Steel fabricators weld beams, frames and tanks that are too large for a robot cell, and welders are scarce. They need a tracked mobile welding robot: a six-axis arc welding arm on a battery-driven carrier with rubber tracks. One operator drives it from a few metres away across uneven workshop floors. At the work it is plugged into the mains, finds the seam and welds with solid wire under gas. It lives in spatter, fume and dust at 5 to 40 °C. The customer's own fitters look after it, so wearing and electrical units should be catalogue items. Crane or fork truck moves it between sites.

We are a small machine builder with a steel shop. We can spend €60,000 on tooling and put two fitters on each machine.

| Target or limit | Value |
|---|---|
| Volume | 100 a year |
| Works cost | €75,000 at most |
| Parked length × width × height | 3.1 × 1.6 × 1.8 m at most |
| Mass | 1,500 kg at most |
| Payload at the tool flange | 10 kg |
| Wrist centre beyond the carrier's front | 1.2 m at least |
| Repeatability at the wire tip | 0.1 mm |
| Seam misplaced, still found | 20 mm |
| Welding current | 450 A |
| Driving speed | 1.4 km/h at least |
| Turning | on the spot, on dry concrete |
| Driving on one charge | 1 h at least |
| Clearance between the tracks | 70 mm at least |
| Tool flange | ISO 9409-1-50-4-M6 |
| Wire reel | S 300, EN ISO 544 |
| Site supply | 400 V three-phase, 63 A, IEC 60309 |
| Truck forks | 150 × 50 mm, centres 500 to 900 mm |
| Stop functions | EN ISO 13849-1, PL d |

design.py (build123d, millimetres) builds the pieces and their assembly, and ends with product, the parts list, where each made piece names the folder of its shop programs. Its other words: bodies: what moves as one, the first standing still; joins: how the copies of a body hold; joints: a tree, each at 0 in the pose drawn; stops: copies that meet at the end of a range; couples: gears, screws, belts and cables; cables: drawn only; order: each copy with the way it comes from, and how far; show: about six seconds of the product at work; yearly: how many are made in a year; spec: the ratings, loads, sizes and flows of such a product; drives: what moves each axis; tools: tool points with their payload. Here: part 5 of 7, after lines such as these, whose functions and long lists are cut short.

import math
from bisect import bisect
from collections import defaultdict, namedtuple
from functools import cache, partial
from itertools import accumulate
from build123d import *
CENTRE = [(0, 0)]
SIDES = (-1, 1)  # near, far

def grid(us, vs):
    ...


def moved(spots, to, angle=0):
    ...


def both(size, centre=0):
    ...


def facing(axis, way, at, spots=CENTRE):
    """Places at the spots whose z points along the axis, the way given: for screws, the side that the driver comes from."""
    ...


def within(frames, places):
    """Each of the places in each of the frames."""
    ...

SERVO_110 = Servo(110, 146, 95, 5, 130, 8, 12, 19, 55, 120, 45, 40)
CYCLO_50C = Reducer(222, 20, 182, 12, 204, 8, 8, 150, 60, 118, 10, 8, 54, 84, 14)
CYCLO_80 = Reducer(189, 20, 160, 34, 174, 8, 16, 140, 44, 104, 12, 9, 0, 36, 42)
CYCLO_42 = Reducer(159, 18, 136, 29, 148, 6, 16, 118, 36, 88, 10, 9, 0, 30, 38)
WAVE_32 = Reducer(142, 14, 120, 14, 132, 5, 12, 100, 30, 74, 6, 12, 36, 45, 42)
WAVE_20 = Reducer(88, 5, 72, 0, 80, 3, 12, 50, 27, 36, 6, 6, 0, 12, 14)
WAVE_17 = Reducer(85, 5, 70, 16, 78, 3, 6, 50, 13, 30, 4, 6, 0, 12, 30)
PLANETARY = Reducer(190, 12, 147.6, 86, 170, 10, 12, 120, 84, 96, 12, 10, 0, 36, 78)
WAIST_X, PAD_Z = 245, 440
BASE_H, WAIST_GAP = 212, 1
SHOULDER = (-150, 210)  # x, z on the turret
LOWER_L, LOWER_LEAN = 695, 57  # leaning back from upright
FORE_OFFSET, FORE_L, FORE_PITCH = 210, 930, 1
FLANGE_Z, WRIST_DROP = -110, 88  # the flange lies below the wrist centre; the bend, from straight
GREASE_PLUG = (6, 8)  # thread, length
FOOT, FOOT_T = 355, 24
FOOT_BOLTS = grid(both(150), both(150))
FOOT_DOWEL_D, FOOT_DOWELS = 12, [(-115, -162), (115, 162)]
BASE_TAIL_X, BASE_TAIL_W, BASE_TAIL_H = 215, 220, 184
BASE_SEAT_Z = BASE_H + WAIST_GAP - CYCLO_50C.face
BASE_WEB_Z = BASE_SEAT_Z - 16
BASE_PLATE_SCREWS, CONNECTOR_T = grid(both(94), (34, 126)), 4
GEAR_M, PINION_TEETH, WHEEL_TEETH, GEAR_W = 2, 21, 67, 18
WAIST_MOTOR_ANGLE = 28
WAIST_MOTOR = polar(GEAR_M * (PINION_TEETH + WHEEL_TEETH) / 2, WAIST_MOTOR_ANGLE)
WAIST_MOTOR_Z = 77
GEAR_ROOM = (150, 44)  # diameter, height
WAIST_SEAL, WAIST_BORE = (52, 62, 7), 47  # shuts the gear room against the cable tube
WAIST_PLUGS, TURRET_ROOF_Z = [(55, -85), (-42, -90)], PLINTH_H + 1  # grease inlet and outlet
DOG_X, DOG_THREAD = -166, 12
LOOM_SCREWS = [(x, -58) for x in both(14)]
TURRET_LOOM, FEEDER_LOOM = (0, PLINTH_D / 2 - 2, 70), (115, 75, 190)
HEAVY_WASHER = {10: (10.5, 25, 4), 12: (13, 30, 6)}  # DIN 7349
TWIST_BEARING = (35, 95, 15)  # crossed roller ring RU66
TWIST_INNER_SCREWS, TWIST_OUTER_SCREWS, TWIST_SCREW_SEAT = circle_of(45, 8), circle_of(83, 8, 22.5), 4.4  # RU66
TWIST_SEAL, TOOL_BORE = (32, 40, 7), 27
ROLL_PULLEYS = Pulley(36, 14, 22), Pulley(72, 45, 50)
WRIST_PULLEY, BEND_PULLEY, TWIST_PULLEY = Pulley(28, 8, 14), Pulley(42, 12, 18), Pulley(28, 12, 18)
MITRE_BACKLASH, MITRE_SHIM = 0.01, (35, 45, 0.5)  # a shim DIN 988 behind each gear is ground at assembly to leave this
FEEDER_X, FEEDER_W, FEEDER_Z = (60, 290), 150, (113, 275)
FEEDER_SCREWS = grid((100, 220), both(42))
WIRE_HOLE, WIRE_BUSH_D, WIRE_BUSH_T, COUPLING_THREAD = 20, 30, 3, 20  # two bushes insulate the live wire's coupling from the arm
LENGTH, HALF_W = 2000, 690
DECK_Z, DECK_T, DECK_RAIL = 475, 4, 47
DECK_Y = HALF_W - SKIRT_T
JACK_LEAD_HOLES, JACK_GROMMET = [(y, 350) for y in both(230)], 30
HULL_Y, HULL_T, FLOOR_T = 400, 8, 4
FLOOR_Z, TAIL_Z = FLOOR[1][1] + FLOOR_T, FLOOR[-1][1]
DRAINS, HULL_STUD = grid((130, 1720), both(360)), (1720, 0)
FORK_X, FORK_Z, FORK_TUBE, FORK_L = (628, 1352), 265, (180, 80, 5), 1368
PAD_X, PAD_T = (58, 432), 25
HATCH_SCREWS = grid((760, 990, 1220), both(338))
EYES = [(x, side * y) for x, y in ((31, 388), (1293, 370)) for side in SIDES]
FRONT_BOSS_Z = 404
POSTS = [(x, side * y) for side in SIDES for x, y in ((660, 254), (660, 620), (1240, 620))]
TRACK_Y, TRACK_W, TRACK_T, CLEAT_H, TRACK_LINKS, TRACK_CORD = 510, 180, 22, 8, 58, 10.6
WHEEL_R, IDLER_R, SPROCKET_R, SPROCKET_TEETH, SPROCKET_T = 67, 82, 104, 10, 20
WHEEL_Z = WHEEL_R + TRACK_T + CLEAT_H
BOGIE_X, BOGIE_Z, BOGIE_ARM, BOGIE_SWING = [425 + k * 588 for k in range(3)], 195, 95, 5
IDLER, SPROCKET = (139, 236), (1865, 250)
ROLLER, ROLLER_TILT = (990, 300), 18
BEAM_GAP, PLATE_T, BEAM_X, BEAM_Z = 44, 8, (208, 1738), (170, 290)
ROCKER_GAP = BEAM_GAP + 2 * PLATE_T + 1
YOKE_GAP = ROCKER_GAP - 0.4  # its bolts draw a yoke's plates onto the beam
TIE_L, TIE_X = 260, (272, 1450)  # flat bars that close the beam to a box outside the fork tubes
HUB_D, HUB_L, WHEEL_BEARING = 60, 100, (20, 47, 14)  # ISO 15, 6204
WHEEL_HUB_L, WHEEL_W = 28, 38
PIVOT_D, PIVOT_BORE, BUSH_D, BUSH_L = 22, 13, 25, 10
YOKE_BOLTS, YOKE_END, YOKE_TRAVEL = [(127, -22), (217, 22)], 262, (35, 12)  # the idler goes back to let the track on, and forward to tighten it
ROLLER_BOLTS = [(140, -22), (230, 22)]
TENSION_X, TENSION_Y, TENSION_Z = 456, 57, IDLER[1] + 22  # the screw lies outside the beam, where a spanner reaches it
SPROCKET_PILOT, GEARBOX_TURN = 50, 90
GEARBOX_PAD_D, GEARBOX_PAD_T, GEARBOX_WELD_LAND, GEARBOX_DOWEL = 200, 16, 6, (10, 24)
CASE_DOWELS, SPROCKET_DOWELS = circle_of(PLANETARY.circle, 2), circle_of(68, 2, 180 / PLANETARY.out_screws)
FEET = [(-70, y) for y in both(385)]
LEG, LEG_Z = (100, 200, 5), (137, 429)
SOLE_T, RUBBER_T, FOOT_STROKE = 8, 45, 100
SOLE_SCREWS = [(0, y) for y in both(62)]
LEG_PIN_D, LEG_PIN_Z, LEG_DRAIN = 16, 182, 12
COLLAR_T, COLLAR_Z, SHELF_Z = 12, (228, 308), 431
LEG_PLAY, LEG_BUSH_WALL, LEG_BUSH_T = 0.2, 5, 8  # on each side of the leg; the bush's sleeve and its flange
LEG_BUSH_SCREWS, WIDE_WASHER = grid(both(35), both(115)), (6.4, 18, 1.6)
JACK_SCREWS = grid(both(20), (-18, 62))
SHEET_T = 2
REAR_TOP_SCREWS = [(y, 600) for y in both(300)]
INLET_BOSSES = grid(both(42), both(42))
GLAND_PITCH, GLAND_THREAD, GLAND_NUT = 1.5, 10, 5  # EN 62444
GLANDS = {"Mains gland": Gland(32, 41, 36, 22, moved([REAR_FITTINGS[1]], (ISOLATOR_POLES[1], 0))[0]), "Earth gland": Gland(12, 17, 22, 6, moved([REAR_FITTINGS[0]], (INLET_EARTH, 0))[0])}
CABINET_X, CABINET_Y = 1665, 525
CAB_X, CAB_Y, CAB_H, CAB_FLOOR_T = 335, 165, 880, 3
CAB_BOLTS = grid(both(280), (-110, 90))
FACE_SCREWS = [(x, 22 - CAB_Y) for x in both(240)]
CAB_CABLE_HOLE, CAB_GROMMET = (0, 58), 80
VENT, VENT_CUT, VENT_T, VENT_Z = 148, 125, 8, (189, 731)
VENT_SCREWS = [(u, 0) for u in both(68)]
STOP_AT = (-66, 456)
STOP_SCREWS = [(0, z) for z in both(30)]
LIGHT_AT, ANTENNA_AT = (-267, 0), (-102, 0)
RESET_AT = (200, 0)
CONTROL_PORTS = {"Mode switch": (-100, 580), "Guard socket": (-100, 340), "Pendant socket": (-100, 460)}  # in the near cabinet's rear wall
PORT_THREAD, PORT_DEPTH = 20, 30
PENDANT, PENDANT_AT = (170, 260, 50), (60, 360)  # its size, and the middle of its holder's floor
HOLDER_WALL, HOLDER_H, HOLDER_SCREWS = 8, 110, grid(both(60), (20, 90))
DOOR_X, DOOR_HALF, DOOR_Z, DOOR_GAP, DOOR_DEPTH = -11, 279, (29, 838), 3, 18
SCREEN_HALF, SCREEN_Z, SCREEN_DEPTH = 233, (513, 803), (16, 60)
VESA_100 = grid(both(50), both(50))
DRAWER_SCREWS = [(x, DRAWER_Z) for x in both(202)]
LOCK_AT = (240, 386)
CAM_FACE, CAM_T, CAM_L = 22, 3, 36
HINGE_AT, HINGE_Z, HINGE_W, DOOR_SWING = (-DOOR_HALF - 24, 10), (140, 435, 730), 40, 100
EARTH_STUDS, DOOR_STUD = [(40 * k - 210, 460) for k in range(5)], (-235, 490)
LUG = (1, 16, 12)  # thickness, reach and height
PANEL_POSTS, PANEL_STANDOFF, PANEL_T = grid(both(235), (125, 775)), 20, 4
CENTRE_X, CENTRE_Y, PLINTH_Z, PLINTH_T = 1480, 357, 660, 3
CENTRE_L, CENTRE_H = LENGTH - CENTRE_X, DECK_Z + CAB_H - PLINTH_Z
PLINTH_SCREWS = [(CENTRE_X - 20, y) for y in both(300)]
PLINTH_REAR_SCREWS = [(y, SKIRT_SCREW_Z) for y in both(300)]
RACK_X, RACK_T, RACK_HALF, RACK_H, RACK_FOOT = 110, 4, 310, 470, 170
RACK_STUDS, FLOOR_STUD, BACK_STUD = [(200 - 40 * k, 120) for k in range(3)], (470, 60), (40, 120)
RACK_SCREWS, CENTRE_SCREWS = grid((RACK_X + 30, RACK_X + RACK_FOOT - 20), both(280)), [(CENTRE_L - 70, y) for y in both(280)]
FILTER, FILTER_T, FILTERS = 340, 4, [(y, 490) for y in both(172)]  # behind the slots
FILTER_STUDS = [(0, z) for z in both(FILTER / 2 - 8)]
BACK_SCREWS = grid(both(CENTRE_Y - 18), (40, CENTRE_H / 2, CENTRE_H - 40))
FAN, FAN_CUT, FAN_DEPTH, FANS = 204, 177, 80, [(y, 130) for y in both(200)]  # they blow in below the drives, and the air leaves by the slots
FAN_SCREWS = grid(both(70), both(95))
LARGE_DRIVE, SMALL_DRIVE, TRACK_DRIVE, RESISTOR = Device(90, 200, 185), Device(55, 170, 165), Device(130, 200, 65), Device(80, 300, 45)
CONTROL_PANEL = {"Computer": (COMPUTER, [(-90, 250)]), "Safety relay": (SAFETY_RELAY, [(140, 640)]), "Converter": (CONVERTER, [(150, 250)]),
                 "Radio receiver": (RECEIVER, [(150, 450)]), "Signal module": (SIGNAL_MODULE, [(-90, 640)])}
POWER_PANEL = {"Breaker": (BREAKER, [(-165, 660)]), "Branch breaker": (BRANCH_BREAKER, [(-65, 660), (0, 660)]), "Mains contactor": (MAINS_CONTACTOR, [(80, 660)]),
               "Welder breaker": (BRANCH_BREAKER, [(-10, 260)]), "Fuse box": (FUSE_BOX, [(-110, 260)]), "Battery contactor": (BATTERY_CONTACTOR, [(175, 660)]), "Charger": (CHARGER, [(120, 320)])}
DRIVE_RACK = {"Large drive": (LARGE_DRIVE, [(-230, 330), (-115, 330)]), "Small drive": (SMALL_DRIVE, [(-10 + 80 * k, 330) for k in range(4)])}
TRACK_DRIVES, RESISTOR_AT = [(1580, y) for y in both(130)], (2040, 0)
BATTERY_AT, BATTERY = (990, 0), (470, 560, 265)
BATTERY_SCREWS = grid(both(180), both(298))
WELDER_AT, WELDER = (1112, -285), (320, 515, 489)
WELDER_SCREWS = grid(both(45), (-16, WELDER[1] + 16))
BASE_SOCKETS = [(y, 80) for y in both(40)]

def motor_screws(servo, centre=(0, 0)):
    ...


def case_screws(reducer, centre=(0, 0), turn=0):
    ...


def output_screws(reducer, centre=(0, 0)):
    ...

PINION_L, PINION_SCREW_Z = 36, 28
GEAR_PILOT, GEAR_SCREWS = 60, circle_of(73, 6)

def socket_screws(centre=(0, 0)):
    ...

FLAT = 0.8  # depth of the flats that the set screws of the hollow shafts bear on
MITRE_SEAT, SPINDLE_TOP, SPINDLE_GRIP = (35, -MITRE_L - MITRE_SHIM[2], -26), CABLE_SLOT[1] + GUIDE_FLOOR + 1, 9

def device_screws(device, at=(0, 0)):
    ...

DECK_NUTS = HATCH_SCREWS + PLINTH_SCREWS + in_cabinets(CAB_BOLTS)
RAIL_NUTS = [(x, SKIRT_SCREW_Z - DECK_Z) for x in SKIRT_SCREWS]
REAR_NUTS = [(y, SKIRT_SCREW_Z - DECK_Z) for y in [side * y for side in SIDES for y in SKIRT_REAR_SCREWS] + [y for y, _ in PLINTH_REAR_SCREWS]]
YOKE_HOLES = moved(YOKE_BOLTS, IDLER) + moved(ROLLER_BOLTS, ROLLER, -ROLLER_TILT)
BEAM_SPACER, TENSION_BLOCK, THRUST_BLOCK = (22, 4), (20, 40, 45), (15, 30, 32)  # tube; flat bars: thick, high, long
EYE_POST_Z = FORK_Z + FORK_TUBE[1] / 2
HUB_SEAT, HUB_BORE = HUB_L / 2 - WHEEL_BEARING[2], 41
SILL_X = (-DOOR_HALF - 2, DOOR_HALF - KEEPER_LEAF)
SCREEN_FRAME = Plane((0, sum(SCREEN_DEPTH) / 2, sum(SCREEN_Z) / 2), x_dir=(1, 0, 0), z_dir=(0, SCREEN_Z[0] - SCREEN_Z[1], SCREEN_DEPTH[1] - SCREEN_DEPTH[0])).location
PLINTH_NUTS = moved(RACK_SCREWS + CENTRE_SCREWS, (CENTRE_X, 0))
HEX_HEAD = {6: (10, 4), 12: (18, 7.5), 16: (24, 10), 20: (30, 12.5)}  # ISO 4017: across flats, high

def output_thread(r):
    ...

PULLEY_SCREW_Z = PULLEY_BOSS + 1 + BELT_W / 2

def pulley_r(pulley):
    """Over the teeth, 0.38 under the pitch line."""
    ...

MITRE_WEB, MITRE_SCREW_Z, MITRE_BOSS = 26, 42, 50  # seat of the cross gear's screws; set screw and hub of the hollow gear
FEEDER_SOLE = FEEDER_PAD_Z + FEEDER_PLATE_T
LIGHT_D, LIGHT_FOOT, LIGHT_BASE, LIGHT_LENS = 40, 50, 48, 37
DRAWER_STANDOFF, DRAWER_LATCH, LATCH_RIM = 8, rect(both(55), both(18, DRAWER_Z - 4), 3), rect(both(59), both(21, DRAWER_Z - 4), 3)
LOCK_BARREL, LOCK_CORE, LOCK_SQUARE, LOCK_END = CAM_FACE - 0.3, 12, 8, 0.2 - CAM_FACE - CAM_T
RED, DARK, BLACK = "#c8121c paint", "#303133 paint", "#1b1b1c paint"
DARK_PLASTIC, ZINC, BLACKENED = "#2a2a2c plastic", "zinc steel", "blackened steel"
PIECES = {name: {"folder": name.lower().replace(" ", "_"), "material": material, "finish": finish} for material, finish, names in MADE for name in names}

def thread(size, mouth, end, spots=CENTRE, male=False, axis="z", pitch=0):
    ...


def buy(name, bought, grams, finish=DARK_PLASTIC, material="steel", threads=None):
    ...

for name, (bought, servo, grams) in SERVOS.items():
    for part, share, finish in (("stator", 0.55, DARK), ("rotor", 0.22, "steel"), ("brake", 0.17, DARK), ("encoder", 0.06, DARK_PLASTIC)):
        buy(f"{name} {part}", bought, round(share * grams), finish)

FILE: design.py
REDUCERS = {  # catalogue name, size, ratio, grams of case, output and input; all come greased and sealed
    "Waist": ("hollow cycloidal reducer size 50C, 32.5:1, 490 N m, with main bearing and seals", CYCLO_50C, 32.5, (4600, 7700, 2200)),
    "Shoulder": ("cycloidal reducer size 80N, 129:1, 784 N m, with main bearing and seals", CYCLO_80, 129, (2900, 5400, 1000)),
    "Elbow": ("cycloidal reducer size 42N, 126:1, 412 N m, with main bearing and seals", CYCLO_42, 126, (2000, 3700, 600)),
    "Roll": ("hollow strain wave reducer size 32, 50:1, with crossed roller bearing for 310 N m and seals", WAVE_32, 50, (1000, 1700, 400)),
    "Bend": ("flat strain wave reducer size 20, 80:1, with crossed roller bearing and seals", WAVE_20, 80, (380, 380, 40)),
    "Twist": ("flat strain wave reducer size 17, 50:1, with crossed roller bearing and seals, pilot ground to 70 k5", WAVE_17, 50, (330, 270, 40)),
    "Track": ("planetary gearbox with output flange, 80:1, 650 N m, 1040 at most", PLANETARY, 80, (7000, 7500, 1500)),
}
for name, (bought, r, _, grams) in REDUCERS.items():
    buy(f"{name} reducer case", bought, grams[0], BLACKENED, threads=r is PLANETARY and thread(SERVO_110.screw, -r.back, 17 - r.back, motor_screws(SERVO_110)))
    buy(f"{name} reducer output", bought, grams[1], "steel", threads=thread(r.out_screw, *output_thread(r), output_screws(r)))
    buy(f"{name} reducer input", bought, grams[2], "steel", threads=r is CYCLO_50C and thread(5, -r.tail, 11 - r.tail, GEAR_SCREWS))

PULLEYS = {"Roll motor pulley": ROLL_PULLEYS[0], "Roll shaft pulley": ROLL_PULLEYS[1], "Wrist pulley": WRIST_PULLEY, "Bend pulley": BEND_PULLEY, "Twist pulley": TWIST_PULLEY}
for name, pulley in PULLEYS.items():
    buy(name, f"timing pulley HTD 3M, {pulley.teeth} teeth, 9 wide, bore {pulley.bore}", pulley.teeth, "aluminium", "aluminium", thread(3, pulley_r(pulley), pulley.bore / 2, [(0, PULLEY_SCREW_Z)], axis="y"))
for name, length in (("Roll belt", 327), ("Bend belt", 579), ("Twist belt", 660)):
    buy(name, f"timing belt HTD {length}-3M, 9 wide", 14, "black rubber", "rubber")
buy("Cross mitre", "hardened and ground mitre gear of a lapped pair, module 2, 30 teeth, flanged", 140, BLACKENED)
buy("Hollow mitre", "hardened and ground mitre gear of a lapped pair, module 2, 30 teeth, bore 35 with a tight keyway", 250, BLACKENED, threads=thread(4, MITRE_BOSS / 2, MITRE_SEAT[0] / 2, [(0, MITRE_SCREW_Z)], axis="y"))
buy("Mitre shim", "shim ring DIN 988, {} x {} x {}".format(*MITRE_SHIM), 2, "steel")
buy("Spindle key", "parallel key DIN 6885 A 4 x 4 x 16", 2, "steel")
for part in ("inner", "outer"):
    PIECES[f"Wheel bearing {part}"] = {"bought": "BEARING 6204"}
    buy(f"Roll bearing {part}", "sealed ball bearing 6809, 45 x 58 x 7", 20, "steel")
    buy(f"Wrist bearing {part}", "sealed ball bearing 6814 C3, 70 x 90 x 10", 68, "steel")
    buy(f"Twist bearing {part}", "sealed crossed roller bearing RU66, 35 x 95 x 15", 310, BLACKENED, threads=part == "inner" and thread(4, 0, TWIST_BEARING[2], TWIST_INNER_SCREWS))
for name, size in (("Waist seal", WAIST_SEAL), ("Twist seal", TWIST_SEAL)):
    buy(name, "radial shaft seal ISO 6194, {} x {} x {}".format(*size), 8, "black rubber", "rubber")
buy("Grease plug", "screw plug M6 with a sealing patch", 1, ZINC, threads=thread(GREASE_PLUG[0], 0, -GREASE_PLUG[1], male=True))
for size, grams in ((10, 12), (12, 27)):
    buy(f"Heavy washer M{size}", "hardened heavy washer DIN 7349, {} x {} x {}".format(*HEAVY_WASHER[size]), grams, ZINC)
buy("Wide washer M6", "large washer ISO 7093, {} x {} x {}".format(*WIDE_WASHER), 3, ZINC)
buy("Bogie bush", "PTFE-lined bronze plain bearing ISO 3547, 22 x 25 x 10", 8, "bronze", "bronze")
buy("Wheel bolt", "hexagon bolt ISO 4017 M12 x 30, class 10.9, with a locking patch", 42, ZINC, threads=thread(12, 0, -30, male=True))
buy("Track", "rubber track 180 x 72 x 58 with steel cords and two rows of guide lugs", 32000, "black rubber", "rubber")
buy("Jack body", "linear actuator, self-locking lead screw, 48 V, 6 kN, 100 mm, with end switches and a slotted eye", 3900, "aluminium", threads=thread(8, SHELF_Z, SHELF_Z - 16, JACK_SCREWS))
buy("Jack ram", PIECES["Jack body"]["bought"], 900, "chrome")
buy("Foot pad", "machine pad 200 x 100 x 45, rubber with steel inserts", 1300, "#3a3a3a rubber", "rubber", thread(10, 0, -16, SOLE_SCREWS))
buy("Stop dog", "stop buffer 22 x 24 with M12 stud", 70, BLACKENED, threads=thread(DOG_THREAD, 0, -12, male=True))
buy("Lifting eye", "swivel lifting point M20, 2 t", 520, "brass", threads=thread(20, 0, -30, male=True))

TORCH = "gas-cooled robot welding torch 500 A with insulating flange, collision mount and its 24 V switch, hollow wrist type"
for name, grams, finish in (("Torch ring", 110, DARK), ("Collision mount", 620, "aluminium"), ("Torch body", 420, DARK_PLASTIC), ("Torch nut", 70, "#d0141e plastic"), ("Torch neck", 380, "steel"), ("Torch nozzle", 70, "#6b625c paint")):
    buy(name, TORCH, grams, finish)
buy("Camera", "CMOS camera module 24 V 3 W with lens and laser filter", 110, BLACK, "aluminium")
buy("Laser", "scanning laser module 24 V 4 W, 660 nm, whose spot sweeps across the seam", 120, BLACK, "aluminium")
buy("Feeder", "four-roll wire feeder 24 V 80 W with gas valve and insulated wire drive", 5600, DARK,
    threads=thread(6, FEEDER_SOLE, FEEDER_SOLE + 12, FEEDER_SCREWS) + thread(6, FEEDER_W / 2, FEEDER_W / 2 - 12, moved(LOOM_SCREWS, FEEDER_LOOM[::2]), axis="y"))
buy("Wire coupling", "bulkhead coupling M12 for a wire conduit", 50, "nickel", "brass", thread(12, 0, -COUPLING_THREAD, male=True))
buy("Conduit clamp", "tube clamp DIN 3015-1, group 1, for 8 mm, a pair of halves", 20, material="PA6")
buy("Reel hub", "braked hub for 300 mm wire reels, on a steel spindle", 480, material="PA6", threads=thread(12, 0, 22))
SOURCE = "inverter welding source 500 A, 400 V three-phase, 25 kVA"
for name, grams, finish in (("Welder case", 44000, DARK), ("Welder cover", 3600, RED), ("Welder panel", 300, "#3a3030 plastic"), ("Welder socket", 90, "#d0141e plastic"), ("Welder eye", 60, "chrome")):
    buy(name, SOURCE, grams, finish)

buy("Vent", "filter vent 150 x 150, with threaded inserts", 190, "white plastic", "ABS", thread(4, 0, VENT_T - 2, VENT_SCREWS))
buy("Stop box", "emergency stop button with key release, two channels, 24 V, with threaded inserts", 110, "#f0c810 plastic", "PC", thread(4, 0, 8, STOP_SCREWS))
buy("Stop button", PIECES["Stop box"]["bought"], 25, "#d0141e plastic", "PC")
LIGHT = "stack light 40 mm, 24 V 4 W"
buy("Light foot", LIGHT, 90, "#8a8c90 plastic", "PC", thread(12, 0, -14, male=True))
for name, finish in (("Light base", "white plastic"), ("Green lamp", "#20a030 plastic"), ("Yellow lamp", "#f5e020 plastic"), ("Red lamp", "#e02028 plastic"), ("Light cap", "#8a8c90 plastic")):
    buy(name, LIGHT, 30, finish, "PC")
buy("Antenna", "stub antenna 2.4 GHz for the remote control", 60, "brass", "brass", thread(12, 0, -14, male=True))
buy("Screen", "open-frame touch monitor 19.5 inch, 24 V 25 W, VESA 100", 2900, threads=thread(4, 0, 8, VESA_100))
buy("Screen glass", PIECES["Screen"]["bought"], 300, "#f2f4f6 plastic", "glass")
buy("Keyboard drawer", "panel-mount keyboard drawer, 5 V", 2400, RED)
buy("Drawer latch", PIECES["Keyboard drawer"]["bought"], 60, "#77787a plastic", "zinc")
buy("Door lock", "quarter-turn cabinet lock with detents and a long escutcheon", 150, "#77787a plastic", "zinc", thread(20, 0, -LOCK_BARREL, male=True))
buy("Lock core", PIECES["Door lock"]["bought"], 25, "#77787a plastic", "zinc", thread(6, LOCK_END, LOCK_END + 13))
buy("Lock cam", "flat cam 36 mm with an 8 mm square hole, for a quarter-turn lock", 18, ZINC)
buy("Door foam", "self-adhesive foam gasket 12 x 3", 12, "black rubber", "foam")
buy("Door lip", "self-adhesive rubber lip seal 18 x 2", 30, "black rubber", "rubber")
buy("Filter", "framed filter mat G3, 340 x 340", 260, "#303133 plastic", "PP")
buy("Cable entry", "split rubber cable entry grommet 400 x 40 for 6 mm sheet, IP54, twelve cables", 280, "black rubber", "rubber")
buy("Filter fan", "filter fan 204 x 204, 24 V 10 W, 105 m3/h, IP54, with G3 mat and threaded inserts", 900, "white plastic", "ABS", thread(4, 0, VENT_T - 2, FAN_SCREWS))
buy("Reset button", "push button 16 mm, 24 V, IP67", 20, "#8a8c90 plastic", "PC", thread(16, 0, -24, male=True))
buy("Mode switch", "key switch 24 V for drive, teach and automatic, two channels, IP67", 60, "#8a8c90 plastic", "zinc", thread(PORT_THREAD, 0, -PORT_DEPTH, male=True))
for name, use in (("Guard socket", "the two channels of a guard switch or laser scanner, and its 24 V"), ("Pendant socket", "the teach pendant")):
    buy(name, f"keyed circular socket M23, IP67, for {use}", 70, "nickel", "brass", thread(PORT_THREAD, 0, -PORT_DEPTH, male=True))
buy("Pendant", "teach pendant 24 V 10 W with two-channel emergency stop and three-position enabling switch", 1300, material="PC")
buy("Pendant holder", "wall holder for the teach pendant, with threaded inserts", 350, material="ABS", threads=thread(4, 0, HOLDER_WALL - 2, HOLDER_SCREWS))
buy("Earth lug", "angled ring cable lug M6, 16 mm2", 6, "nickel", "copper")
for name, gland in GLANDS.items():
    buy(name, f"cable gland M{gland.size} x 1.5 with strain relief, IP68, for {gland.cable} mm cable", gland.size, material="PA6", threads=thread(gland.size, 0, -GLAND_THREAD, male=True, pitch=GLAND_PITCH))
    buy(f"{name} nut", f"lock nut M{gland.size} x 1.5 for a cable gland", gland.size // 4, material="PA6", threads=thread(gland.size, 0, GLAND_NUT, pitch=GLAND_PITCH))
buy("Cabinet grommet", "grommet for an 80 mm hole in 2 mm sheet", 9, "black rubber", "rubber")
buy("Jack grommet", "grommet for a 30 mm hole in 8 mm plate", 4, "black rubber", "rubber")
buy("Roll grommet", "grommet for a 20 mm hole in an 8 mm wall", 2, "black rubber", "rubber")
buy("Harness bush", "slit rubber cable bush 22 x 40 x 14", 14, "black rubber", "rubber")
buy("Core plug", "rubber plug for a 40 mm hole", 18, "black rubber", "rubber")
for name in ("Shoulder conduit", "Elbow conduit"):
    buy(name, "slit corrugated robot conduit NW 36, cut to length", 70, "black plastic", "PA12")
buy("Conduit grip", "gripping grommet for NW 36 conduit in a 52 mm hole", 14, "black rubber", "rubber")
buy("Conduit swivel", "guide grommet in which NW 36 conduit turns, for a 52 mm hole", 24, "black rubber", "rubber")
buy("Sensor grommet", "grommet for a 12 mm hole in 3 mm sheet", 1, "black rubber", "rubber")
for name, grams in (("Hinge base", 65), ("Hinge arm", 150)):
    buy(name, "concealed weld-on goose neck hinge, 100 degrees", grams, RED)
buy("Battery", "lithium iron phosphate battery 48 V 200 Ah, IP67, with protection board, thermistors and 250 A fuse", 86000, BLACK)
buy("Arm socket", "keyed industrial socket for the arm's harness", 160, "aluminium", "aluminium")
buy("Mains inlet", "appliance inlet IEC 60309, 400 V 63 A, five poles, with threaded inserts", 620, "#c02020 plastic", "PA6", thread(5, 0, 8, INLET_BOSSES))
for name, bought in (("Main switch", "three-pole main switch 400 V 63 A"), ("Battery switch", "battery isolator 48 V 250 A")):
    buy(name, f"{bought}, lockable, with threaded inserts", 520, "#c02020 plastic", "PA6", thread(5, 0, 8, INLET_BOSSES))
for name, bought, grams in (
        ("Computer", "industrial computer 24 V 60 W with EtherCAT", 2600), ("Converter", "DC converter 48 V to 24 V, 480 W", 1100),
        ("Safety relay", "configurable safety relay 24 V, category 4 PL e: eight two-channel inputs, contact extensions, cross-fault and contactor monitoring, monitored reset", 1200),
        ("Radio receiver", "safety radio remote control receiver 24 V, 2.4 GHz, PL d: two stop contacts that open on the transmitter's stop button or 0.5 s without a link", 600),
        ("Signal module", "EtherCAT input and output module 24 V, 8 inputs and 8 outputs of 0.5 A", 300),
        ("Breaker", "three-pole circuit breaker 400 V 63 A with a type B residual current trip", 1300), ("Branch breaker", "three-pole circuit breaker 400 V 16 A", 380),
        ("Welder breaker", "three-pole circuit breaker 400 V 40 A", 380), ("Mains contactor", "three-pole contactor 400 V 25 A, 24 V coil, with a mirror contact", 750),
        ("Battery contactor", "DC contactor 48 V 250 A, 24 V coil, with a mirror contact", 900), ("Fuse box", "fuse box 48 V with fuses of 160, 63 and 20 A", 900),
        ("Charger", "battery charger 400 V to 48 V, 2.5 kW", 5200), ("Large drive", "servo drive 400 V 3 kW with two-channel safe torque off, safe brake control and safely limited speed and position", 2900),
        ("Small drive", "servo drive 400 V 1 kW with two-channel safe torque off, safe brake control and safely limited speed and position", 1300),
        ("Track drive", "servo drive 48 V 60 A, 120 A peak, IP65, with two-channel safe torque off, safe brake control and a jack output", 1800), ("Brake resistor", "brake resistor 4 ohm 500 W, IP65", 1700)):
    buy(name, bought, grams, "#5c6066 plastic", "aluminium")

# Cap screws in the arm are class 12.9, all others 8.8 or better. Every screw without a lock nut is set with thread locker.
# The covers of the arm, the cable guide and the flanges that shut the two grease rooms are set on liquid gasket, which is left off
STANDARDS = {"Cap screw": "ISO4762", "Button screw": "ISO7380", "Hex bolt": "ISO4017", "Set screw": "ISO4026", "Thin nut": "ISO4035", "Lock nut": "ISO7040", "Dowel": "ISO2338", "Standoff": "STANDOFF",
             "Clinch nut": "CLINCH", "Stud": "STUD"}


# ---------------------------------------------------------------- Places, in the order of assembly

AT, BODIES, JOINS = defaultdict(list), defaultdict(list, frame=[]), []
JOINTS, COUPLES, STOPS, DRIVES, LUGS = [], [], [], [], {}
HERE, UP, DOWN = Location(), (0, 0, 1500), (0, 0, -600)


class Bench:
    """A run of assembly steps. Places and moves are given in its frame; a move leads from the piece's place outward."""

    def __init__(self, name, frame=HERE, body="frame"):
        self.name, self.frame, self.body, self.steps = name, frame, body, []

    def set(self, name, places=HERE, body=None):
        kind, _, size = name.rpartition(" ")
        if kind in STANDARDS:
            PIECES[name] = {"bought": f"{STANDARDS[kind]} {size}"}
        first = len(AT[name]) + 1
        AT[name] += within(self.frame, places)
        copies = [f"{name}-{k}" for k in range(first, len(AT[name]) + 1)]
        BODIES[body or self.body] += copies
        return copies

    def put(self, copies, *path, **words):
        moves = [(self.frame * Pos(move)).position - self.frame.position for move in path]
        way = {"path": [tuple(m) for m in moves]} if len(moves) > 1 else {"from": tuple(moves[0].normalized()), "travel": round(moves[0].length)} if moves else {}
        self.steps.append({"put": copies, **way, **words})
        return copies

    def fit(self, name, places=HERE, *path, body=None, **joins):
        """Puts in the copies; joins are weld=, press= or glue= the copies that each is joined to."""
        copies = self.put(self.set(name, places, body), *path)
        JOINS.extend([copy, other, how] for how, others in joins.items() for other in others for copy in copies)
        return copies

    def screw(self, name, places, back=140, then=None, **joins):
        """Fasteners, which come in along their own axis."""
        places = within(HERE, places)
        return self.fit(name, places, Plane(places[0]).z_dir * back, *[then] * bool(then), **joins)

    def clinch(self, name, place, rows, *path, weld=()):
        """A sheet that has its rows of M6 nuts pressed in before it is fitted."""
        bench = self.aside(f"{name.lower()} {len(AT[name]) + 1}", place)
        sheet = bench.fit(name)
        for row in rows:
            bench.screw("Clinch nut M6", row, 60, DOWN, press=sheet)
        self.take(bench, *path)
        JOINS.extend([*sheet, other, "weld"] for other in weld)
        return sheet

    def unit(self, parts, *path):
        """The parts (name, place, body) of one bought unit."""
        return self.put([copy for part in parts for copy in self.set(*part)], *path)

    def take(self, bench, *path, **words):
        self.steps.append({"group": bench.name, "steps": bench.steps})
        self.put([f"@{bench.name}"], *path, **words)

    def aside(self, name, frame=HERE, body=None):
        return Bench(name, self.frame * frame, body or self.body)


def on(axis, way, at, spot=(0, 0)):
    return facing(axis, way, at, [spot])[0]


def joint(name, parent, place, span=None, kind="hinge", **words):
    """The body of this name turns or slides along the z of the place."""
    JOINTS.append({"name": name, "type": kind, "on": parent, "moves": name, "at": tuple(place.position), "axis": tuple(Plane(place).z_dir), **({"range": span} if span else {}), **words})


def couple(follows, drive, between, **words):
    COUPLES.append({"follows": follows, "drive": drive, "between": between, **words})


def drive(name, motor, rated, speed, **words):
    DRIVES.append({"joint": name, "by": motor[:2], "rated": rated, "peak": round(2.5 * rated), "speed": speed, "brake": True, **words})


def servo_motor(bench, kind, rotor, turn=0):
    """A motor at the bench's origin, its rotor a body of its own."""
    joint(rotor, bench.body, bench.frame)
    return bench.unit([(f"{kind} stator",), (f"{kind} rotor", Rot(0, 0, turn), rotor), (f"{kind} brake",), (f"{kind} encoder",)])


def reducer(bench, kind, output, spun, turn=0):
    """A reducer at the bench's origin: case, output, input; turn is that of the output against the case."""
    return bench.unit([(f"{kind} reducer case",), (f"{kind} reducer output", Rot(0, 0, turn), output), (f"{kind} reducer input", HERE, spun)])


def pulley(bench, name, place, body):
    wheel = bench.fit(name, place, Plane(place).z_dir * 60, body=body)
    seat = PULLEYS[name].bore / 2 - FLAT * (PULLEYS[name] is ROLL_PULLEYS[1])
    bench.screw("Set screw M3x6", place * on("y", 1, seat + 6, (0, PULLEY_SCREW_Z)), body=body)
    return wheel


def bearing(bench, name, place, inner, outer, way, shaft=(), seat=()):
    rings = bench.unit([(f"{name} inner", place, inner), (f"{name} outer", place, outer)], way)
    JOINS.extend([ring, other, "press"] for ring, others in zip(rings, (shaft, seat)) for other in others)
    return rings


def press_studs(bench, places, t, sheet):
    bench.screw("Stud M6x16", within(places, Pos(0, 0, -t)), -100, press=sheet)

def earth_lugs(bench, name, places, back=140):
    LUGS[name] = within(bench.frame, places)
    bench.screw("Earth lug", places, back)
    bench.screw("Lock nut M6", within(places, Pos(0, 0, LUG[0])), back)


shop = Bench("robot")
SIDE_NAMES = {-1: "near", 1: "far"}

# Frame.
floor = shop.fit("Hull floor")
shop.screw("Clinch nut M6", facing("z", -1, FLOOR_Z - FLOOR_T, moved(BATTERY_SCREWS, BATTERY_AT)), 100, press=floor)
press_studs(shop, Pos(*HULL_STUD, FLOOR_Z), FLOOR_T, floor)
hull = {side: shop.fit("Hull side", Pos(0, side * (HULL_Y - HULL_T / 2) - HULL_T / 2, 0), (0, side * 300, 0), weld=floor) for side in SIDES}
hulls = hull[-1] + hull[1]
GEARBOX_SEATS = {side: on("y", side, side * (HULL_Y + GEARBOX_PAD_T), SPROCKET) for side in SIDES}
for side in SIDES:
    shop.screw("Gearbox pad", GEARBOX_SEATS[side] * Rot(0, 0, -GEARBOX_TURN) * Pos(0, 0, -GEARBOX_PAD_T), 300, weld=hull[side])
pad = shop.fit("Arm pad", Pos(0, 0, PAD_Z), UP, weld=hulls)
front = shop.fit("Front plate", HERE, (-300, 0, 0), weld=hulls + floor)
tubes = shop.fit("Fork tube", [Pos(x, 0, FORK_Z) for x in FORK_X], (0, -1500, 0), weld=hulls)
shop.fit("Rear shelf", Pos(0, 0, TAIL_Z), UP, weld=hulls)
beams = {}
for side in SIDES:
    beam = shop.aside(f"{SIDE_NAMES[side]} beam", Pos(0, side * TRACK_Y, 0))
    plates = beam.fit("Beam plate", Pos(0, -BEAM_GAP / 2 - PLATE_T, 0))
    spacers = beam.fit("Beam spacer", facing("y", 1, 0, YOKE_HOLES), (0, 200, 0), weld=plates)
    ties = beam.fit("Beam tie", [Pos(x, 0, z) for x, z in grid(TIE_X, (BEAM_Z[0] + PLATE_T / 2, BEAM_Z[1] - PLATE_T / 2))], (0, 200, 0), weld=plates)
    beams[side] = plates = plates + beam.fit("Beam plate", Pos(0, BEAM_GAP / 2, 0), (0, 200, 0), weld=spacers + ties)
    beam.fit("Tension block", Pos(TENSION_X, side * (BEAM_GAP / 2 + PLATE_T), TENSION_Z) * Rot(90 - 90 * side, 0, 0), (0, side * 200, 0), weld=[plates[side > 0]])
    JOINS.extend([plate, tube, "weld"] for plate in plates for tube in tubes)
    shop.take(beam, (0, side * 400, 0))
rows = [facing("z", -1, -DECK_T, DECK_NUTS), facing("x", -1, LENGTH - DECK_T, REAR_NUTS)] + [facing("y", -side, side * (DECK_Y - DECK_T), RAIL_NUTS) for side in SIDES]
deck = shop.clinch("Deck", Pos(0, 0, DECK_Z), rows, UP, weld=hulls + front)
for side, front_eye, rear_eye in zip(SIDES, EYES[:2], EYES[2:]):
    shop.fit("Eye boss", Pos(*front_eye, FRONT_BOSS_Z), UP, weld=deck + hull[side])
    shop.fit("Eye post", Pos(*rear_eye, EYE_POST_Z), UP, weld=deck + hull[side] + tubes[1:])
shop.fit("Cover post", [Pos(*at, DECK_Z) for at in POSTS], UP, weld=deck)
shop.fit("Leg collar", [Pos(*at, z) for at in FEET for z in COLLAR_Z], (-300, 0, 0), weld=front)
shop.fit("Jack shelf", [Pos(*at, SHELF_Z) for at in FEET], (-300, 0, 0), weld=front)
shop.screw("Jack grommet", facing("x", 1, 0, JACK_LEAD_HOLES), -200)


def wheel_station(bench, hub, place, wheel, name):
    """An axle in two bearings with a wheel at each end. Gives the wheels."""
    joint(name, bench.body, bench.frame * place)
    axle, wheels = bench.fit("Axle", place, (0, 300, 0), body=name), []
    for way in SIDES:
        end = place * on("z", way, 0)
        out = Plane(end).z_dir * 200
        bearing(bench, "Wheel bearing", end * Pos(0, 0, HUB_SEAT), name, None, out, axle, hub)
        wheels += bench.fit(wheel, end * Pos(0, 0, HUB_L / 2), out, body=name)
        bench.fit("Heavy washer M12", end * Pos(0, 0, HUB_L / 2 + WHEEL_HUB_L), out, body=name)
        bench.screw("Wheel bolt", end * Pos(0, 0, HUB_L / 2 + WHEEL_HUB_L + HEAVY_WASHER[12][2]), body=name)
    return wheels


def carrier(bench, plate, gap, centres):
    """Two plates welded to their hubs. Gives the hubs, and the plates by side."""
    hubs = bench.fit("Hub", facing("y", 1, 0, centres))
    return hubs, {way: bench.fit(plate, Pos(0, way * (gap + PLATE_T) / 2 - PLATE_T / 2, 0), (0, way * 200, 0), weld=hubs) for way in SIDES}


def through_bolts(bench, side, half, spots, body=None, slotted=False):
    """Over slots, head and nut bear on heavy washers."""
    seat = half + HEAVY_WASHER[12][2] * slotted
    if slotted:
        bench.screw("Heavy washer M12", facing("y", side, side * half, spots), 300, body=body)
    bench.screw("Hex bolt M12x110" if slotted else "Hex bolt M12x100", facing("y", side, side * seat, spots), 300, body=body)
    if slotted:
        bench.screw("Heavy washer M12", facing("y", -side, -side * half, spots), 35, DOWN, body=body)
    bench.screw("Lock nut M12", facing("y", -side, -side * seat, spots), 35, DOWN, body=body)


# Running gear.
tracks = {}
for side, name in SIDE_NAMES.items():
    gear, wheels = shop.aside(name, Pos(0, side * TRACK_Y, 0)), {}
    gear.steps = shop.steps
    for plate, way in zip(beams[side], SIDES):
        gear.screw("Bogie bush", facing("y", way, way * (BEAM_GAP / 2 + PLATE_T - BUSH_L), [(x, BOGIE_Z) for x in BOGIE_X]), 40, DOWN, press=[plate])
    tension = (side * TENSION_Y, TENSION_Z)
    gear.fit("Thin nut M16", on("x", -1, TENSION_X, tension), (0, side * 200, 0))
    gear.screw("Hex bolt M16x90", on("x", -1, IDLER[0] + YOKE_END + HEX_HEAD[16][1], tension), 100, (0, side * 200, 0))
    for part, at, tilt, plate, bolts, wheel in (("idler", IDLER, 0, "Yoke plate", YOKE_BOLTS, "Idler wheel"), ("roller", ROLLER, ROLLER_TILT, "Roller plate", ROLLER_BOLTS, "Road wheel")):
        yoke = gear.aside(f"{name} {part} yoke", Pos(at[0], 0, at[1]) * Rot(0, tilt, 0))
        hub, cheeks = carrier(yoke, plate, YOKE_GAP, CENTRE)
        if at is IDLER:
            yoke.fit("Thrust block", Pos(YOKE_END - THRUST_BLOCK[0], side * (YOKE_GAP / 2 + PLATE_T), TENSION_Z - at[1]) * Rot(90 - 90 * side, 0, 0), (0, side * 200, 0), weld=cheeks[side])
        wheels[f"{name} {part}"] = wheel_station(yoke, hub, on("y", 1, 0), wheel, f"{name} {part}")
        swing = {"turn": {"at": tuple(yoke.frame.position), "axis": (0, 1, 0), "angle": -tilt}} if tilt else {}
        gear.take(yoke, *([(0, 0, 59), (0, side * 400, 0)] if tilt else [DOWN]), **swing)
        through_bolts(gear, side, YOKE_GAP / 2 + PLATE_T, moved(bolts, at, -tilt), slotted=at is IDLER)
    for k, x in enumerate(BOGIE_X, 1):
        bogie = gear.aside(f"{name} bogie {k}", Pos(x, 0, BOGIE_Z), f"{name} bogie {k}")
        joint(bogie.body, "frame", bogie.frame * on("y", 1, 0), both(BOGIE_SWING), holds_by="load")
        centres = [(u, WHEEL_Z - BOGIE_Z) for u in both(BOGIE_ARM)]
        for hub, centre, end, sense in zip(carrier(bogie, "Rocker plate", ROCKER_GAP, centres)[0], centres, ("front", "rear"), (1, -1)):
            wheels[f"{bogie.body} {end}"] = wheel_station(bogie, [hub], on("y", 1, 0, centre), "Road wheel", f"{bogie.body} {end}")
            STOPS.append({"joint": bogie.body, "at": sense * BOGIE_SWING, "between": [hub, beams[side][0]]})
        gear.screw("Pivot sleeve", on("y", side, 0, (x, BOGIE_Z)), 300, body=bogie.body)
        gear.take(bogie, DOWN)
        through_bolts(gear, side, ROCKER_GAP / 2 + PLATE_T, [(x, BOGIE_Z)], bogie.body)

    sprocket, rotor = f"{name} track", f"{name} track rotor"
    seat = GEARBOX_SEATS[side]
    box = shop.aside(f"{name} gearmotor", seat * Rot(0, 0, -GEARBOX_TURN))
    joint(sprocket, "frame", on("y", -1, side * TRACK_Y, SPROCKET))
    case, output, spun = reducer(box, "Track", sprocket, rotor, GEARBOX_TURN)
    box.screw("Dowel 10x24", facing("z", -1, GEARBOX_DOWEL[1] / 2, CASE_DOWELS), 200, press=[case])
    motor = box.aside(f"{name} track motor", Pos(0, 0, -PLANETARY.back))
    drive(sprocket, servo_motor(motor, "Track", rotor), 470, 225, peak=940)
    couple(rotor, sprocket, [spun, output], ratio=-side * REDUCERS["Track"][2], unit=True)
    box.take(motor, (0, 0, -200))
    box.screw("Cap screw M8x25", facing("z", -1, -PLANETARY.back - SERVO_110.flange_t, motor_screws(SERVO_110)), 300)
    shop.take(box, (0, side * 700, 0))
    shop.screw("Cap screw M10x25", within(box.frame, facing("z", 1, PLANETARY.flange_t, case_screws(PLANETARY))), 400)
    shop.screw("Dowel 10x24", within(seat, facing("z", 1, PLANETARY.face - GEARBOX_DOWEL[1] / 2, SPROCKET_DOWELS)), 300, body=sprocket, press=[output])
    teeth = shop.screw("Sprocket", seat * Pos(0, 0, PLANETARY.face), 300, body=sprocket)
    shop.screw("Cap screw M12x45", within(seat, facing("z", 1, PLANETARY.face + SPROCKET_T, output_screws(PLANETARY))), 300, body=sprocket)
    # With the idler drawn back the endless track has 60 mm of slack, and is levered on
    tracks[sprocket] = gear.put(gear.set("Track"), in_place="wound")
    for body, (wheel, _) in wheels.items():
        couple(body, sprocket, [wheel, teeth[0]], belt=tracks[sprocket][0])

# Feet.
for at, name in zip(FEET, SIDE_NAMES.values()):
    for way, z in ((1, COLLAR_Z[1] + COLLAR_T), (-1, COLLAR_Z[0])):
        shop.fit("Leg bush", on("z", way, z, at), (0, 0, 30 * way), (-300, 0, 0))
        shop.screw("Wide washer M6", facing("z", way, z + way * LEG_BUSH_T, moved(LEG_BUSH_SCREWS, at)), 20, (-300, 0, 0))
        shop.screw("Cap screw M6x20", facing("z", way, z + way * (LEG_BUSH_T + WIDE_WASHER[2]), moved(LEG_BUSH_SCREWS, at)), 100, (-300, 0, 0))
    foot = shop.aside(f"{name} foot", Pos(*at, 0), f"{name} foot")
    joint(foot.body, "frame", foot.frame * on("z", -1, LEG_PIN_Z), (0, FOOT_STROKE), "slide")
    leg = foot.fit("Leg")
    sole = foot.aside(f"{name} sole")
    plate = sole.fit("Sole", Pos(0, 0, LEG_Z[0] - SOLE_T))
    sole.fit("Ram seat", HERE, UP, weld=plate)
    foot.take(sole, DOWN)
    JOINS.append([*plate, *leg, "weld"])
    foot.fit("Foot pad", Pos(0, 0, LEG_Z[0] - SOLE_T), DOWN)
    foot.screw("Cap screw M10x20", facing("z", 1, LEG_Z[0], SOLE_SCREWS), 400)
    jack = foot.unit([("Jack body", HERE, "frame"), ("Jack ram",)], UP)
    foot.screw("Leg pin", on("y", 1, 0, (0, LEG_PIN_Z)), 300, press=leg)
    shop.take(foot, DOWN)
    shop.screw("Cap screw M8x25", facing("z", 1, SHELF_Z + COLLAR_T, moved(JACK_SCREWS, at)))
    DRIVES.append({"joint": foot.body, "by": jack, "rated": 6000, "peak": 8000, "speed": 8, "brake": True})  # the screw locks itself
    STOPS.extend({"joint": foot.body, "at": end, "between": jack} for end in (0, FOOT_STROKE))


def devices(bench, panel, layout, back=300):
    for name, (device, spots) in layout.items():
        bench.screw(name, within(panel, facing("z", 1, 0, spots)), back)
        bench.screw("Cap screw M4x6", within(panel, facing("z", 1, 2, [s for at in spots for s in device_screws(device, at)])), back)


# In the hull.
shop.fit("Battery", Pos(*BATTERY_AT, FLOOR_Z), UP)
shop.screw("Cap screw M6x12", facing("z", 1, FLOOR_Z + 4, moved(BATTERY_SCREWS, BATTERY_AT)), 600)
devices(shop, Pos(0, 0, FLOOR_Z), {"Track drive": (TRACK_DRIVE, TRACK_DRIVES), "Brake resistor": (RESISTOR, [RESISTOR_AT])}, 600)
earth_lugs(shop, "hull", Pos(*HULL_STUD, FLOOR_Z), 600)
shop.clinch("Hatch", Pos(0, 0, DECK_Z), [facing("z", -1, 0, moved(WELDER_SCREWS, WELDER_AT))], UP)
shop.screw("Button screw M6x12", facing("z", 1, DECK_Z + DECK_T, HATCH_SCREWS))


def vents(bench, places, name="Vent", screws=VENT_SCREWS):
    for place in places:
        bench.screw(name, place)
        bench.screw("Button screw M4x6", within(place, facing("z", -1, -SHEET_T, screws)), 60)


# Drive cabinet on its plinth.
shop.clinch("Plinth", HERE, [facing("z", -1, PLINTH_Z - PLINTH_T, PLINTH_NUTS), facing("x", -1, LENGTH, REAR_TOP_SCREWS)], UP)
shop.screw("Button screw M6x12", facing("z", 1, DECK_Z + PLINTH_T, PLINTH_SCREWS), 400)
shop.screw("Button screw M6x12", facing("x", 1, LENGTH + PLINTH_T, PLINTH_REAR_SCREWS), 600)
CENTRE_FRAME = Pos(CENTRE_X, 0, PLINTH_Z)
centre = shop.aside("drive cabinet", CENTRE_FRAME)
shell = centre.fit("Drive cabinet")
centre.screw("Clinch nut M5", facing("x", -1, CENTRE_L - SHEET_T, BACK_SCREWS), 40, UP, press=shell)
for place in facing("x", 1, SHEET_T, FILTERS):
    press_studs(centre, within(place, facing("z", 1, 0, FILTER_STUDS)), SHEET_T, shell)
press_studs(centre, Pos(*FLOOR_STUD, CAB_FLOOR_T), CAB_FLOOR_T, centre.fit("Drive cabinet floor", HERE, DOWN, weld=shell))
earth_lugs(centre, "drive floor", Pos(*FLOOR_STUD, CAB_FLOOR_T))
centre.fit("Drive cabinet roof", Pos(0, 0, CENTRE_H), UP, weld=shell)
for place, (y, _) in zip(facing("x", 1, SHEET_T, FILTERS), FILTERS):
    centre.fit("Filter", place, (100, 0, 0), (0, -y, 0), (CENTRE_L, 0, 0))
    centre.screw("Lock nut M6", within(place, facing("z", 1, FILTER_T, FILTER_STUDS)), CENTRE_L + 50)
shop.take(centre, UP)
centre.steps = shop.steps
centre.screw("Button screw M6x10", facing("z", 1, CAB_FLOOR_T, CENTRE_SCREWS), 60, (600, 0, 0))
centre.fit("Cable entry", HERE, (0, 0, 60), (600, 0, 0))
RACK = on("x", 1, RACK_X + RACK_T)
rack = centre.aside("drive rack")
sheet, studs = rack.fit("Drive rack"), within(RACK, facing("z", 1, 0, RACK_STUDS))
rack.fit("Rack gusset", [Pos(RACK_X + RACK_T, y, CAB_FLOOR_T + RACK_T) for y in both(RACK_HALF - 2 * RACK_T)], (200, 0, 200), weld=sheet)
press_studs(rack, studs, RACK_T, sheet)
earth_lugs(rack, "rack", studs)
centre.take(rack, (0, 0, 30), (900, 0, 0))
centre.screw("Button screw M6x16", facing("z", 1, CAB_FLOOR_T + RACK_T, RACK_SCREWS), 60, (900, 0, 0))
devices(centre, RACK, DRIVE_RACK, 900)
back = centre.aside("drive cabinet back", Pos(CENTRE_L, 0, 0))
press_studs(back, on("x", -1, 0, BACK_STUD), SHEET_T, back.fit("Drive cabinet back"))
earth_lugs(back, "drive back", on("x", -1, 0, BACK_STUD))
vents(back, facing("x", 1, SHEET_T, FANS), "Filter fan", FAN_SCREWS)
centre.take(back, (500, 0, 0))
centre.screw("Button screw M5x8", facing("x", 1, CENTRE_L + SHEET_T, BACK_SCREWS), 500)

# Side cabinets: controls on the near side, power on the far side.
CABINETS = {side: Pos(CABINET_X, side * CABINET_Y, DECK_Z) * Rot(0, 0, 90 + 90 * side) for side in SIDES}
PANEL_Y = CAB_Y - PANEL_STANDOFF - PANEL_T
PANEL, DOOR, STOP = on("y", -1, PANEL_Y), Pos(DOOR_X, -CAB_Y, 0), on("x", -1, -CAB_X, STOP_AT)
for side, name in SIDE_NAMES.items():
    near = side < 0
    cabinet = shop.aside(f"{name} cabinet", CABINETS[side])
    shell = cabinet.fit("Control shell" if near else "Cabinet shell")
    cabinet.fit("Cabinet floor", HERE, DOWN, weld=shell)
    cabinet.fit("Control roof" if near else "Plain roof", Pos(0, 0, CAB_H), UP, weld=shell)
    cabinet.screw("Standoff M6x20", facing("y", -1, CAB_Y, PANEL_POSTS), -100, press=shell)
    cabinet.screw("Cabinet grommet", on("y", -1, CAB_Y, CAB_CABLE_HOLE), -100)
    panel = cabinet.aside(f"{name} panel")
    sheet = panel.fit("Control panel" if near else "Power panel", Pos(0, PANEL_Y, 0))
    studs = within(PANEL, facing("z", 1, 0, EARTH_STUDS[:1] if near else EARTH_STUDS))
    press_studs(panel, studs, PANEL_T, sheet)
    earth_lugs(panel, f"{name} panel", studs)
    devices(panel, PANEL, CONTROL_PANEL if near else POWER_PANEL)
    cabinet.take(panel, (0, -500, 0))
    cabinet.screw("Button screw M6x10", facing("y", -1, PANEL_Y, PANEL_POSTS), 500)
    vents(cabinet, [on("x", way, way * CAB_X, (0, z)) for way in SIDES for z in VENT_Z])
    cabinet.unit([("Stop box", STOP), ("Stop button", STOP)], (-200, 0, 0))
    cabinet.screw("Button screw M4x6", within(STOP, facing("z", -1, -SHEET_T, [(u, -v) for u, v in STOP_SCREWS])), 60)
    if near:
        tiers = zip(("Light base", "Green lamp", "Yellow lamp", "Red lamp", "Light cap"), accumulate((LIGHT_FOOT, LIGHT_BASE, *[LIGHT_LENS] * 3)))
        cabinet.unit([("Light foot", Pos(*LIGHT_AT, CAB_H))] + [(tier, Pos(*LIGHT_AT, CAB_H + z)) for tier, z in tiers], UP)
        cabinet.fit("Antenna", Pos(*ANTENNA_AT, CAB_H), UP)
        cabinet.screw("Thin nut M12", facing("z", -1, CAB_H - SHEET_T, [LIGHT_AT, ANTENNA_AT]), 60, (0, -400, 0))
        cabinet.fit("Reset button", Pos(*RESET_AT, CAB_H), UP)
        cabinet.screw("Thin nut M16", on("z", -1, CAB_H - SHEET_T, RESET_AT), 60, (0, -400, 0))
        for port, at in CONTROL_PORTS.items():
            cabinet.screw(port, on("x", 1, CAB_X, at))
            cabinet.screw("Thin nut M20", on("x", -1, CAB_X - SHEET_T, at), 60, (0, -400, 0))
        holder = cabinet.screw("Pendant holder", on("x", 1, CAB_X, PENDANT_AT))
        cabinet.screw("Button screw M4x6", facing("x", -1, CAB_X - SHEET_T, moved(HOLDER_SCREWS, PENDANT_AT)), 40, (0, -400, 0))
    shop.take(cabinet, UP)
    cabinet.steps = shop.steps
    cabinet.screw("Cap screw M6x12", facing("z", 1, CAB_FLOOR_T, CAB_BOLTS), 40, (0, -500, 0))

    door = cabinet.aside(f"{name} door", DOOR, f"{name} door")
    leaf = door.fit("Screen door" if near else "Plain door")
    if near:
        pocket = door.fit("Screen pocket", HERE, (0, 200, 0), weld=leaf)
        door.fit("Pocket cheek", [Pos(x, 0, 0) for x in (-SCREEN_HALF - SHEET_T, SCREEN_HALF)], (0, 200, 0), weld=leaf + pocket)
        door.screw("Standoff M4x8", facing("y", 1, 0, DRAWER_SCREWS), -100, press=leaf)
    else:
        press_studs(door, on("y", 1, SHEET_T, DOOR_STUD), SHEET_T, leaf)
    face = cabinet.aside(f"{name} door frame")
    surround = face.fit("Door frame")
    for way, z in ((1, CAB_FLOOR_T + SHEET_T), (-1, CAB_H - 2 * SHEET_T)):
        face.screw("Clinch nut M5", facing("z", way, z, FACE_SCREWS), 15, (0, 200, 0), press=surround)
    keeper = face.fit("Door keeper", DOOR, (0, 200, 0), weld=surround)
    sills = face.fit("Door sill", within(DOOR, [Pos(sum(SILL_X) / 2, 0, z) * Rot(0, turn, 0) for z, turn in zip(DOOR_Z, (0, 180))]), (0, 200, 0), weld=surround)
    face.fit("Door foam", DOOR, (0, -200, 0), glue=keeper + sills)
    door.take(face, (0, 200, 0))
    for z in HINGE_Z:
        base, arm = door.unit([("Hinge base", Pos(*HINGE_AT, z), "frame"), ("Hinge arm", Pos(*HINGE_AT, z))], (0, 200, 0))
        JOINS.extend([[base, *surround, "weld"], [arm, *leaf, "weld"]])
    lip = door.put(door.set("Door lip", body="frame"), in_place="threaded")  # under the bows of the hinges, once they are welded
    JOINS.append([*lip, *surround, "glue"])
    lock, turning = on("y", -1, 0, LOCK_AT), f"{name} lock"
    barrel = door.unit([("Door lock", lock), ("Lock core", lock, turning)], (0, -200, 0))
    door.screw("Thin nut M20", on("y", 1, SHEET_T, LOCK_AT))
    cam = door.screw("Lock cam", lock, -140, body=turning)
    door.screw("Button screw M6x10", lock * on("z", -1, -CAM_FACE - CAM_T), body=turning)
    joint(door.body, "frame", door.frame * on("z", -1, 0, HINGE_AT), (0, DOOR_SWING), after={turning: 90}, holds_by=cam + keeper)
    joint(turning, door.body, door.frame * lock, (0, 90), holds_by=barrel)
    STOPS.extend([{"joint": door.body, "at": DOOR_SWING, "between": [arm, base]}] + [{"joint": turning, "at": end, "between": barrel} for end in (0, 90)])
    if near:
        door.unit([("Screen", SCREEN_FRAME), ("Screen glass", SCREEN_FRAME)], (0, -200, 0))
        door.screw("Button screw M4x8", within(SCREEN_FRAME, facing("z", -1, -SHEET_T, VESA_100)))
        door.unit([("Keyboard drawer",), ("Drawer latch",)], (0, 400, 0))
        door.screw("Button screw M4x8", facing("y", 1, DRAWER_STANDOFF + 2, DRAWER_SCREWS), 400)
    else:
        earth_lugs(door, "door", on("y", 1, SHEET_T, DOOR_STUD))
    cabinet.take(door, (0, -500, 0))
    cabinet.screw("Button screw M5x8", facing("z", 1, CAB_H, FACE_SCREWS))
    cabinet.screw("Button screw M5x12", facing("z", -1, -DECK_T, FACE_SCREWS), 100, (0, -200, 0))
    if near:
        cabinet.fit("Pendant", on("x", 1, CAB_X + HOLDER_WALL + 0.5, PENDANT_AT), (0, 0, HOLDER_H + 10), (200, 0, 0), rests=holder)

# Welding source.
WELDER_FRAME = Pos(*WELDER_AT, DECK_Z + DECK_T)
shop.unit([(name, WELDER_FRAME) for name in ("Welder case", "Welder cover", "Welder panel", "Welder socket")] + [("Welder eye", within(WELDER_FRAME, [Pos(0, y, WELDER[2]) for y in (234, 400)]))], UP)
shop.screw("Cap screw M6x12", within(WELDER_FRAME, facing("z", 1, 4, WELDER_SCREWS)), 900)

BASE = Pos(WAIST_X, 0, PAD_Z)
TURRET = BASE * Pos(0, 0, BASE_H + WAIST_GAP)
LOWER = TURRET * Pos(SHOULDER[0], 0, SHOULDER[1]) * Rot(0, LOWER_LEAN - 90, 0) * Rot(-90, 0, 0)
ELBOW = Pos((LOWER * Pos(LOWER_L, 0, 0)).position) * Rot(0, FORE_PITCH, 0)
FORE = ELBOW * Pos(-FORE_L, 0, FORE_OFFSET)
WRIST = FORE * Rot(0, 90 - WRIST_DROP, 0)
FOLD = LOWER_LEAN - FORE_PITCH  # of the forearm, from square to the lower arm
# The ranges are those of the bare arm; the controller keeps it off the carrier and the floor, and the sensor off the fork.
joint("waist", "frame", TURRET, both(170))
joint("shoulder", "waist", LOWER, (-153 - LOWER_LEAN, 92 - LOWER_LEAN))
joint("elbow", "shoulder", ELBOW * on("y", 1, 0), (FOLD - 75, FOLD + 100))
joint("roll", "elbow", FORE * on("x", -1, 0), both(190))
joint("bend", "roll", FORE * on("y", 1, 0), both(130, WRIST_DROP))
joint("twist", "bend", WRIST * on("z", -1, FLANGE_Z), both(360))


def link(name, frame):
    bench = Bench(name, frame, name)
    bench.steps = shop.steps
    return bench


def case_bolts(bench, name, place, r, back=200):
    bench.screw(name, within(place, facing("z", 1, r.flange_t, case_screws(r))), back)


def motor_bolts(bench, name, place, servo, step=1):
    bench.screw(name, within(place, facing("z", -1, -servo.flange_t, motor_screws(servo)[::step])), 400)


# Waist.
pedestal = Bench("pedestal", TURRET, "waist")
casting = pedestal.fit("Turret")
pedestal.fit("Waist seal", Pos(0, 0, GEAR_ROOM[1]), DOWN, press=casting)
pedestal.screw("Grease plug", facing("z", 1, TURRET_ROOF_Z - 0.5, WAIST_PLUGS))
pedestal.screw("Stop dog", on("z", -1, 0, (DOG_X, 0)))
seat = Rot(0, 0, WAIST_MOTOR_ANGLE) * on("z", -1, 0)
unit = pedestal.aside("waist reducer", seat)
joint("waist input", "waist", TURRET)
_, output, spun = reducer(unit, "Waist", "frame", "waist input", WAIST_MOTOR_ANGLE)
couple("waist input", "waist", [spun, output], ratio=-REDUCERS["Waist"][2], unit=True)
wheel = unit.screw("Waist wheel", on("z", -1, -CYCLO_50C.tail), body="waist input")
unit.screw("Cap screw M5x25", facing("z", -1, -CYCLO_50C.tail - GEAR_W, GEAR_SCREWS), body="waist input")
pedestal.take(unit, DOWN)
case_bolts(pedestal, "Cap screw M8x35", seat, CYCLO_50C)
base = Bench("base", BASE)
base.steps = pedestal.steps
base.fit("Waist liner", Pos(0, 0, BASE_SEAT_Z), DOWN)
base.fit("Base", HERE, DOWN)

base.screw("Cap screw M10x30", facing("z", -1, BASE_WEB_Z, output_screws(CYCLO_50C)), 400)
base.fit("Connector plate", Pos(BASE_TAIL_X, 0, 0), (200, 0, 0))
base.screw("Cap screw M6x12", facing("x", 1, BASE_TAIL_X + CONNECTOR_T, BASE_PLATE_SCREWS))
base.screw("Arm socket", facing("x", 1, BASE_TAIL_X + CONNECTOR_T, BASE_SOCKETS))
base.screw("Cap screw M4x8", facing("x", 1, BASE_TAIL_X + CONNECTOR_T + 4, [s for at in BASE_SOCKETS for s in socket_screws(at)]))
base.steps = shop.steps
base.screw("Dowel 12x40", facing("z", 1, -PAD_T + 3, FOOT_DOWELS), 300, press=pad)
shop.take(pedestal, UP)
base.screw("Cap screw M16x45", facing("z", 1, FOOT_T - 2, FOOT_BOLTS), 600)

turret = link("waist", TURRET)
WAIST_SEAT = on("z", -1, WAIST_MOTOR_Z, WAIST_MOTOR) * Rot(0, 0, 90)
motor = turret.aside("waist motor", WAIST_SEAT)
drive("waist", servo_motor(motor, "Waist", "waist rotor", -90 - WAIST_MOTOR_ANGLE), 400, 198)
place = WAIST_SEAT.inverse() * Pos(*WAIST_MOTOR, CYCLO_50C.tail - 1) * Rot(0, 0, WAIST_MOTOR_ANGLE)
pinion = motor.fit("Waist pinion", place, (0, 0, 100), body="waist rotor")
motor.screw("Set screw M5x8", place * on("y", 1, SERVO_110.shaft / 2 + 8, (0, PINION_SCREW_Z)), body="waist rotor")
couple("waist rotor", "waist input", pinion + wheel, ratio=WHEEL_TEETH / PINION_TEETH)
turret.take(motor, UP)
motor_bolts(turret, "Cap screw M8x25", WAIST_SEAT, SERVO_110)
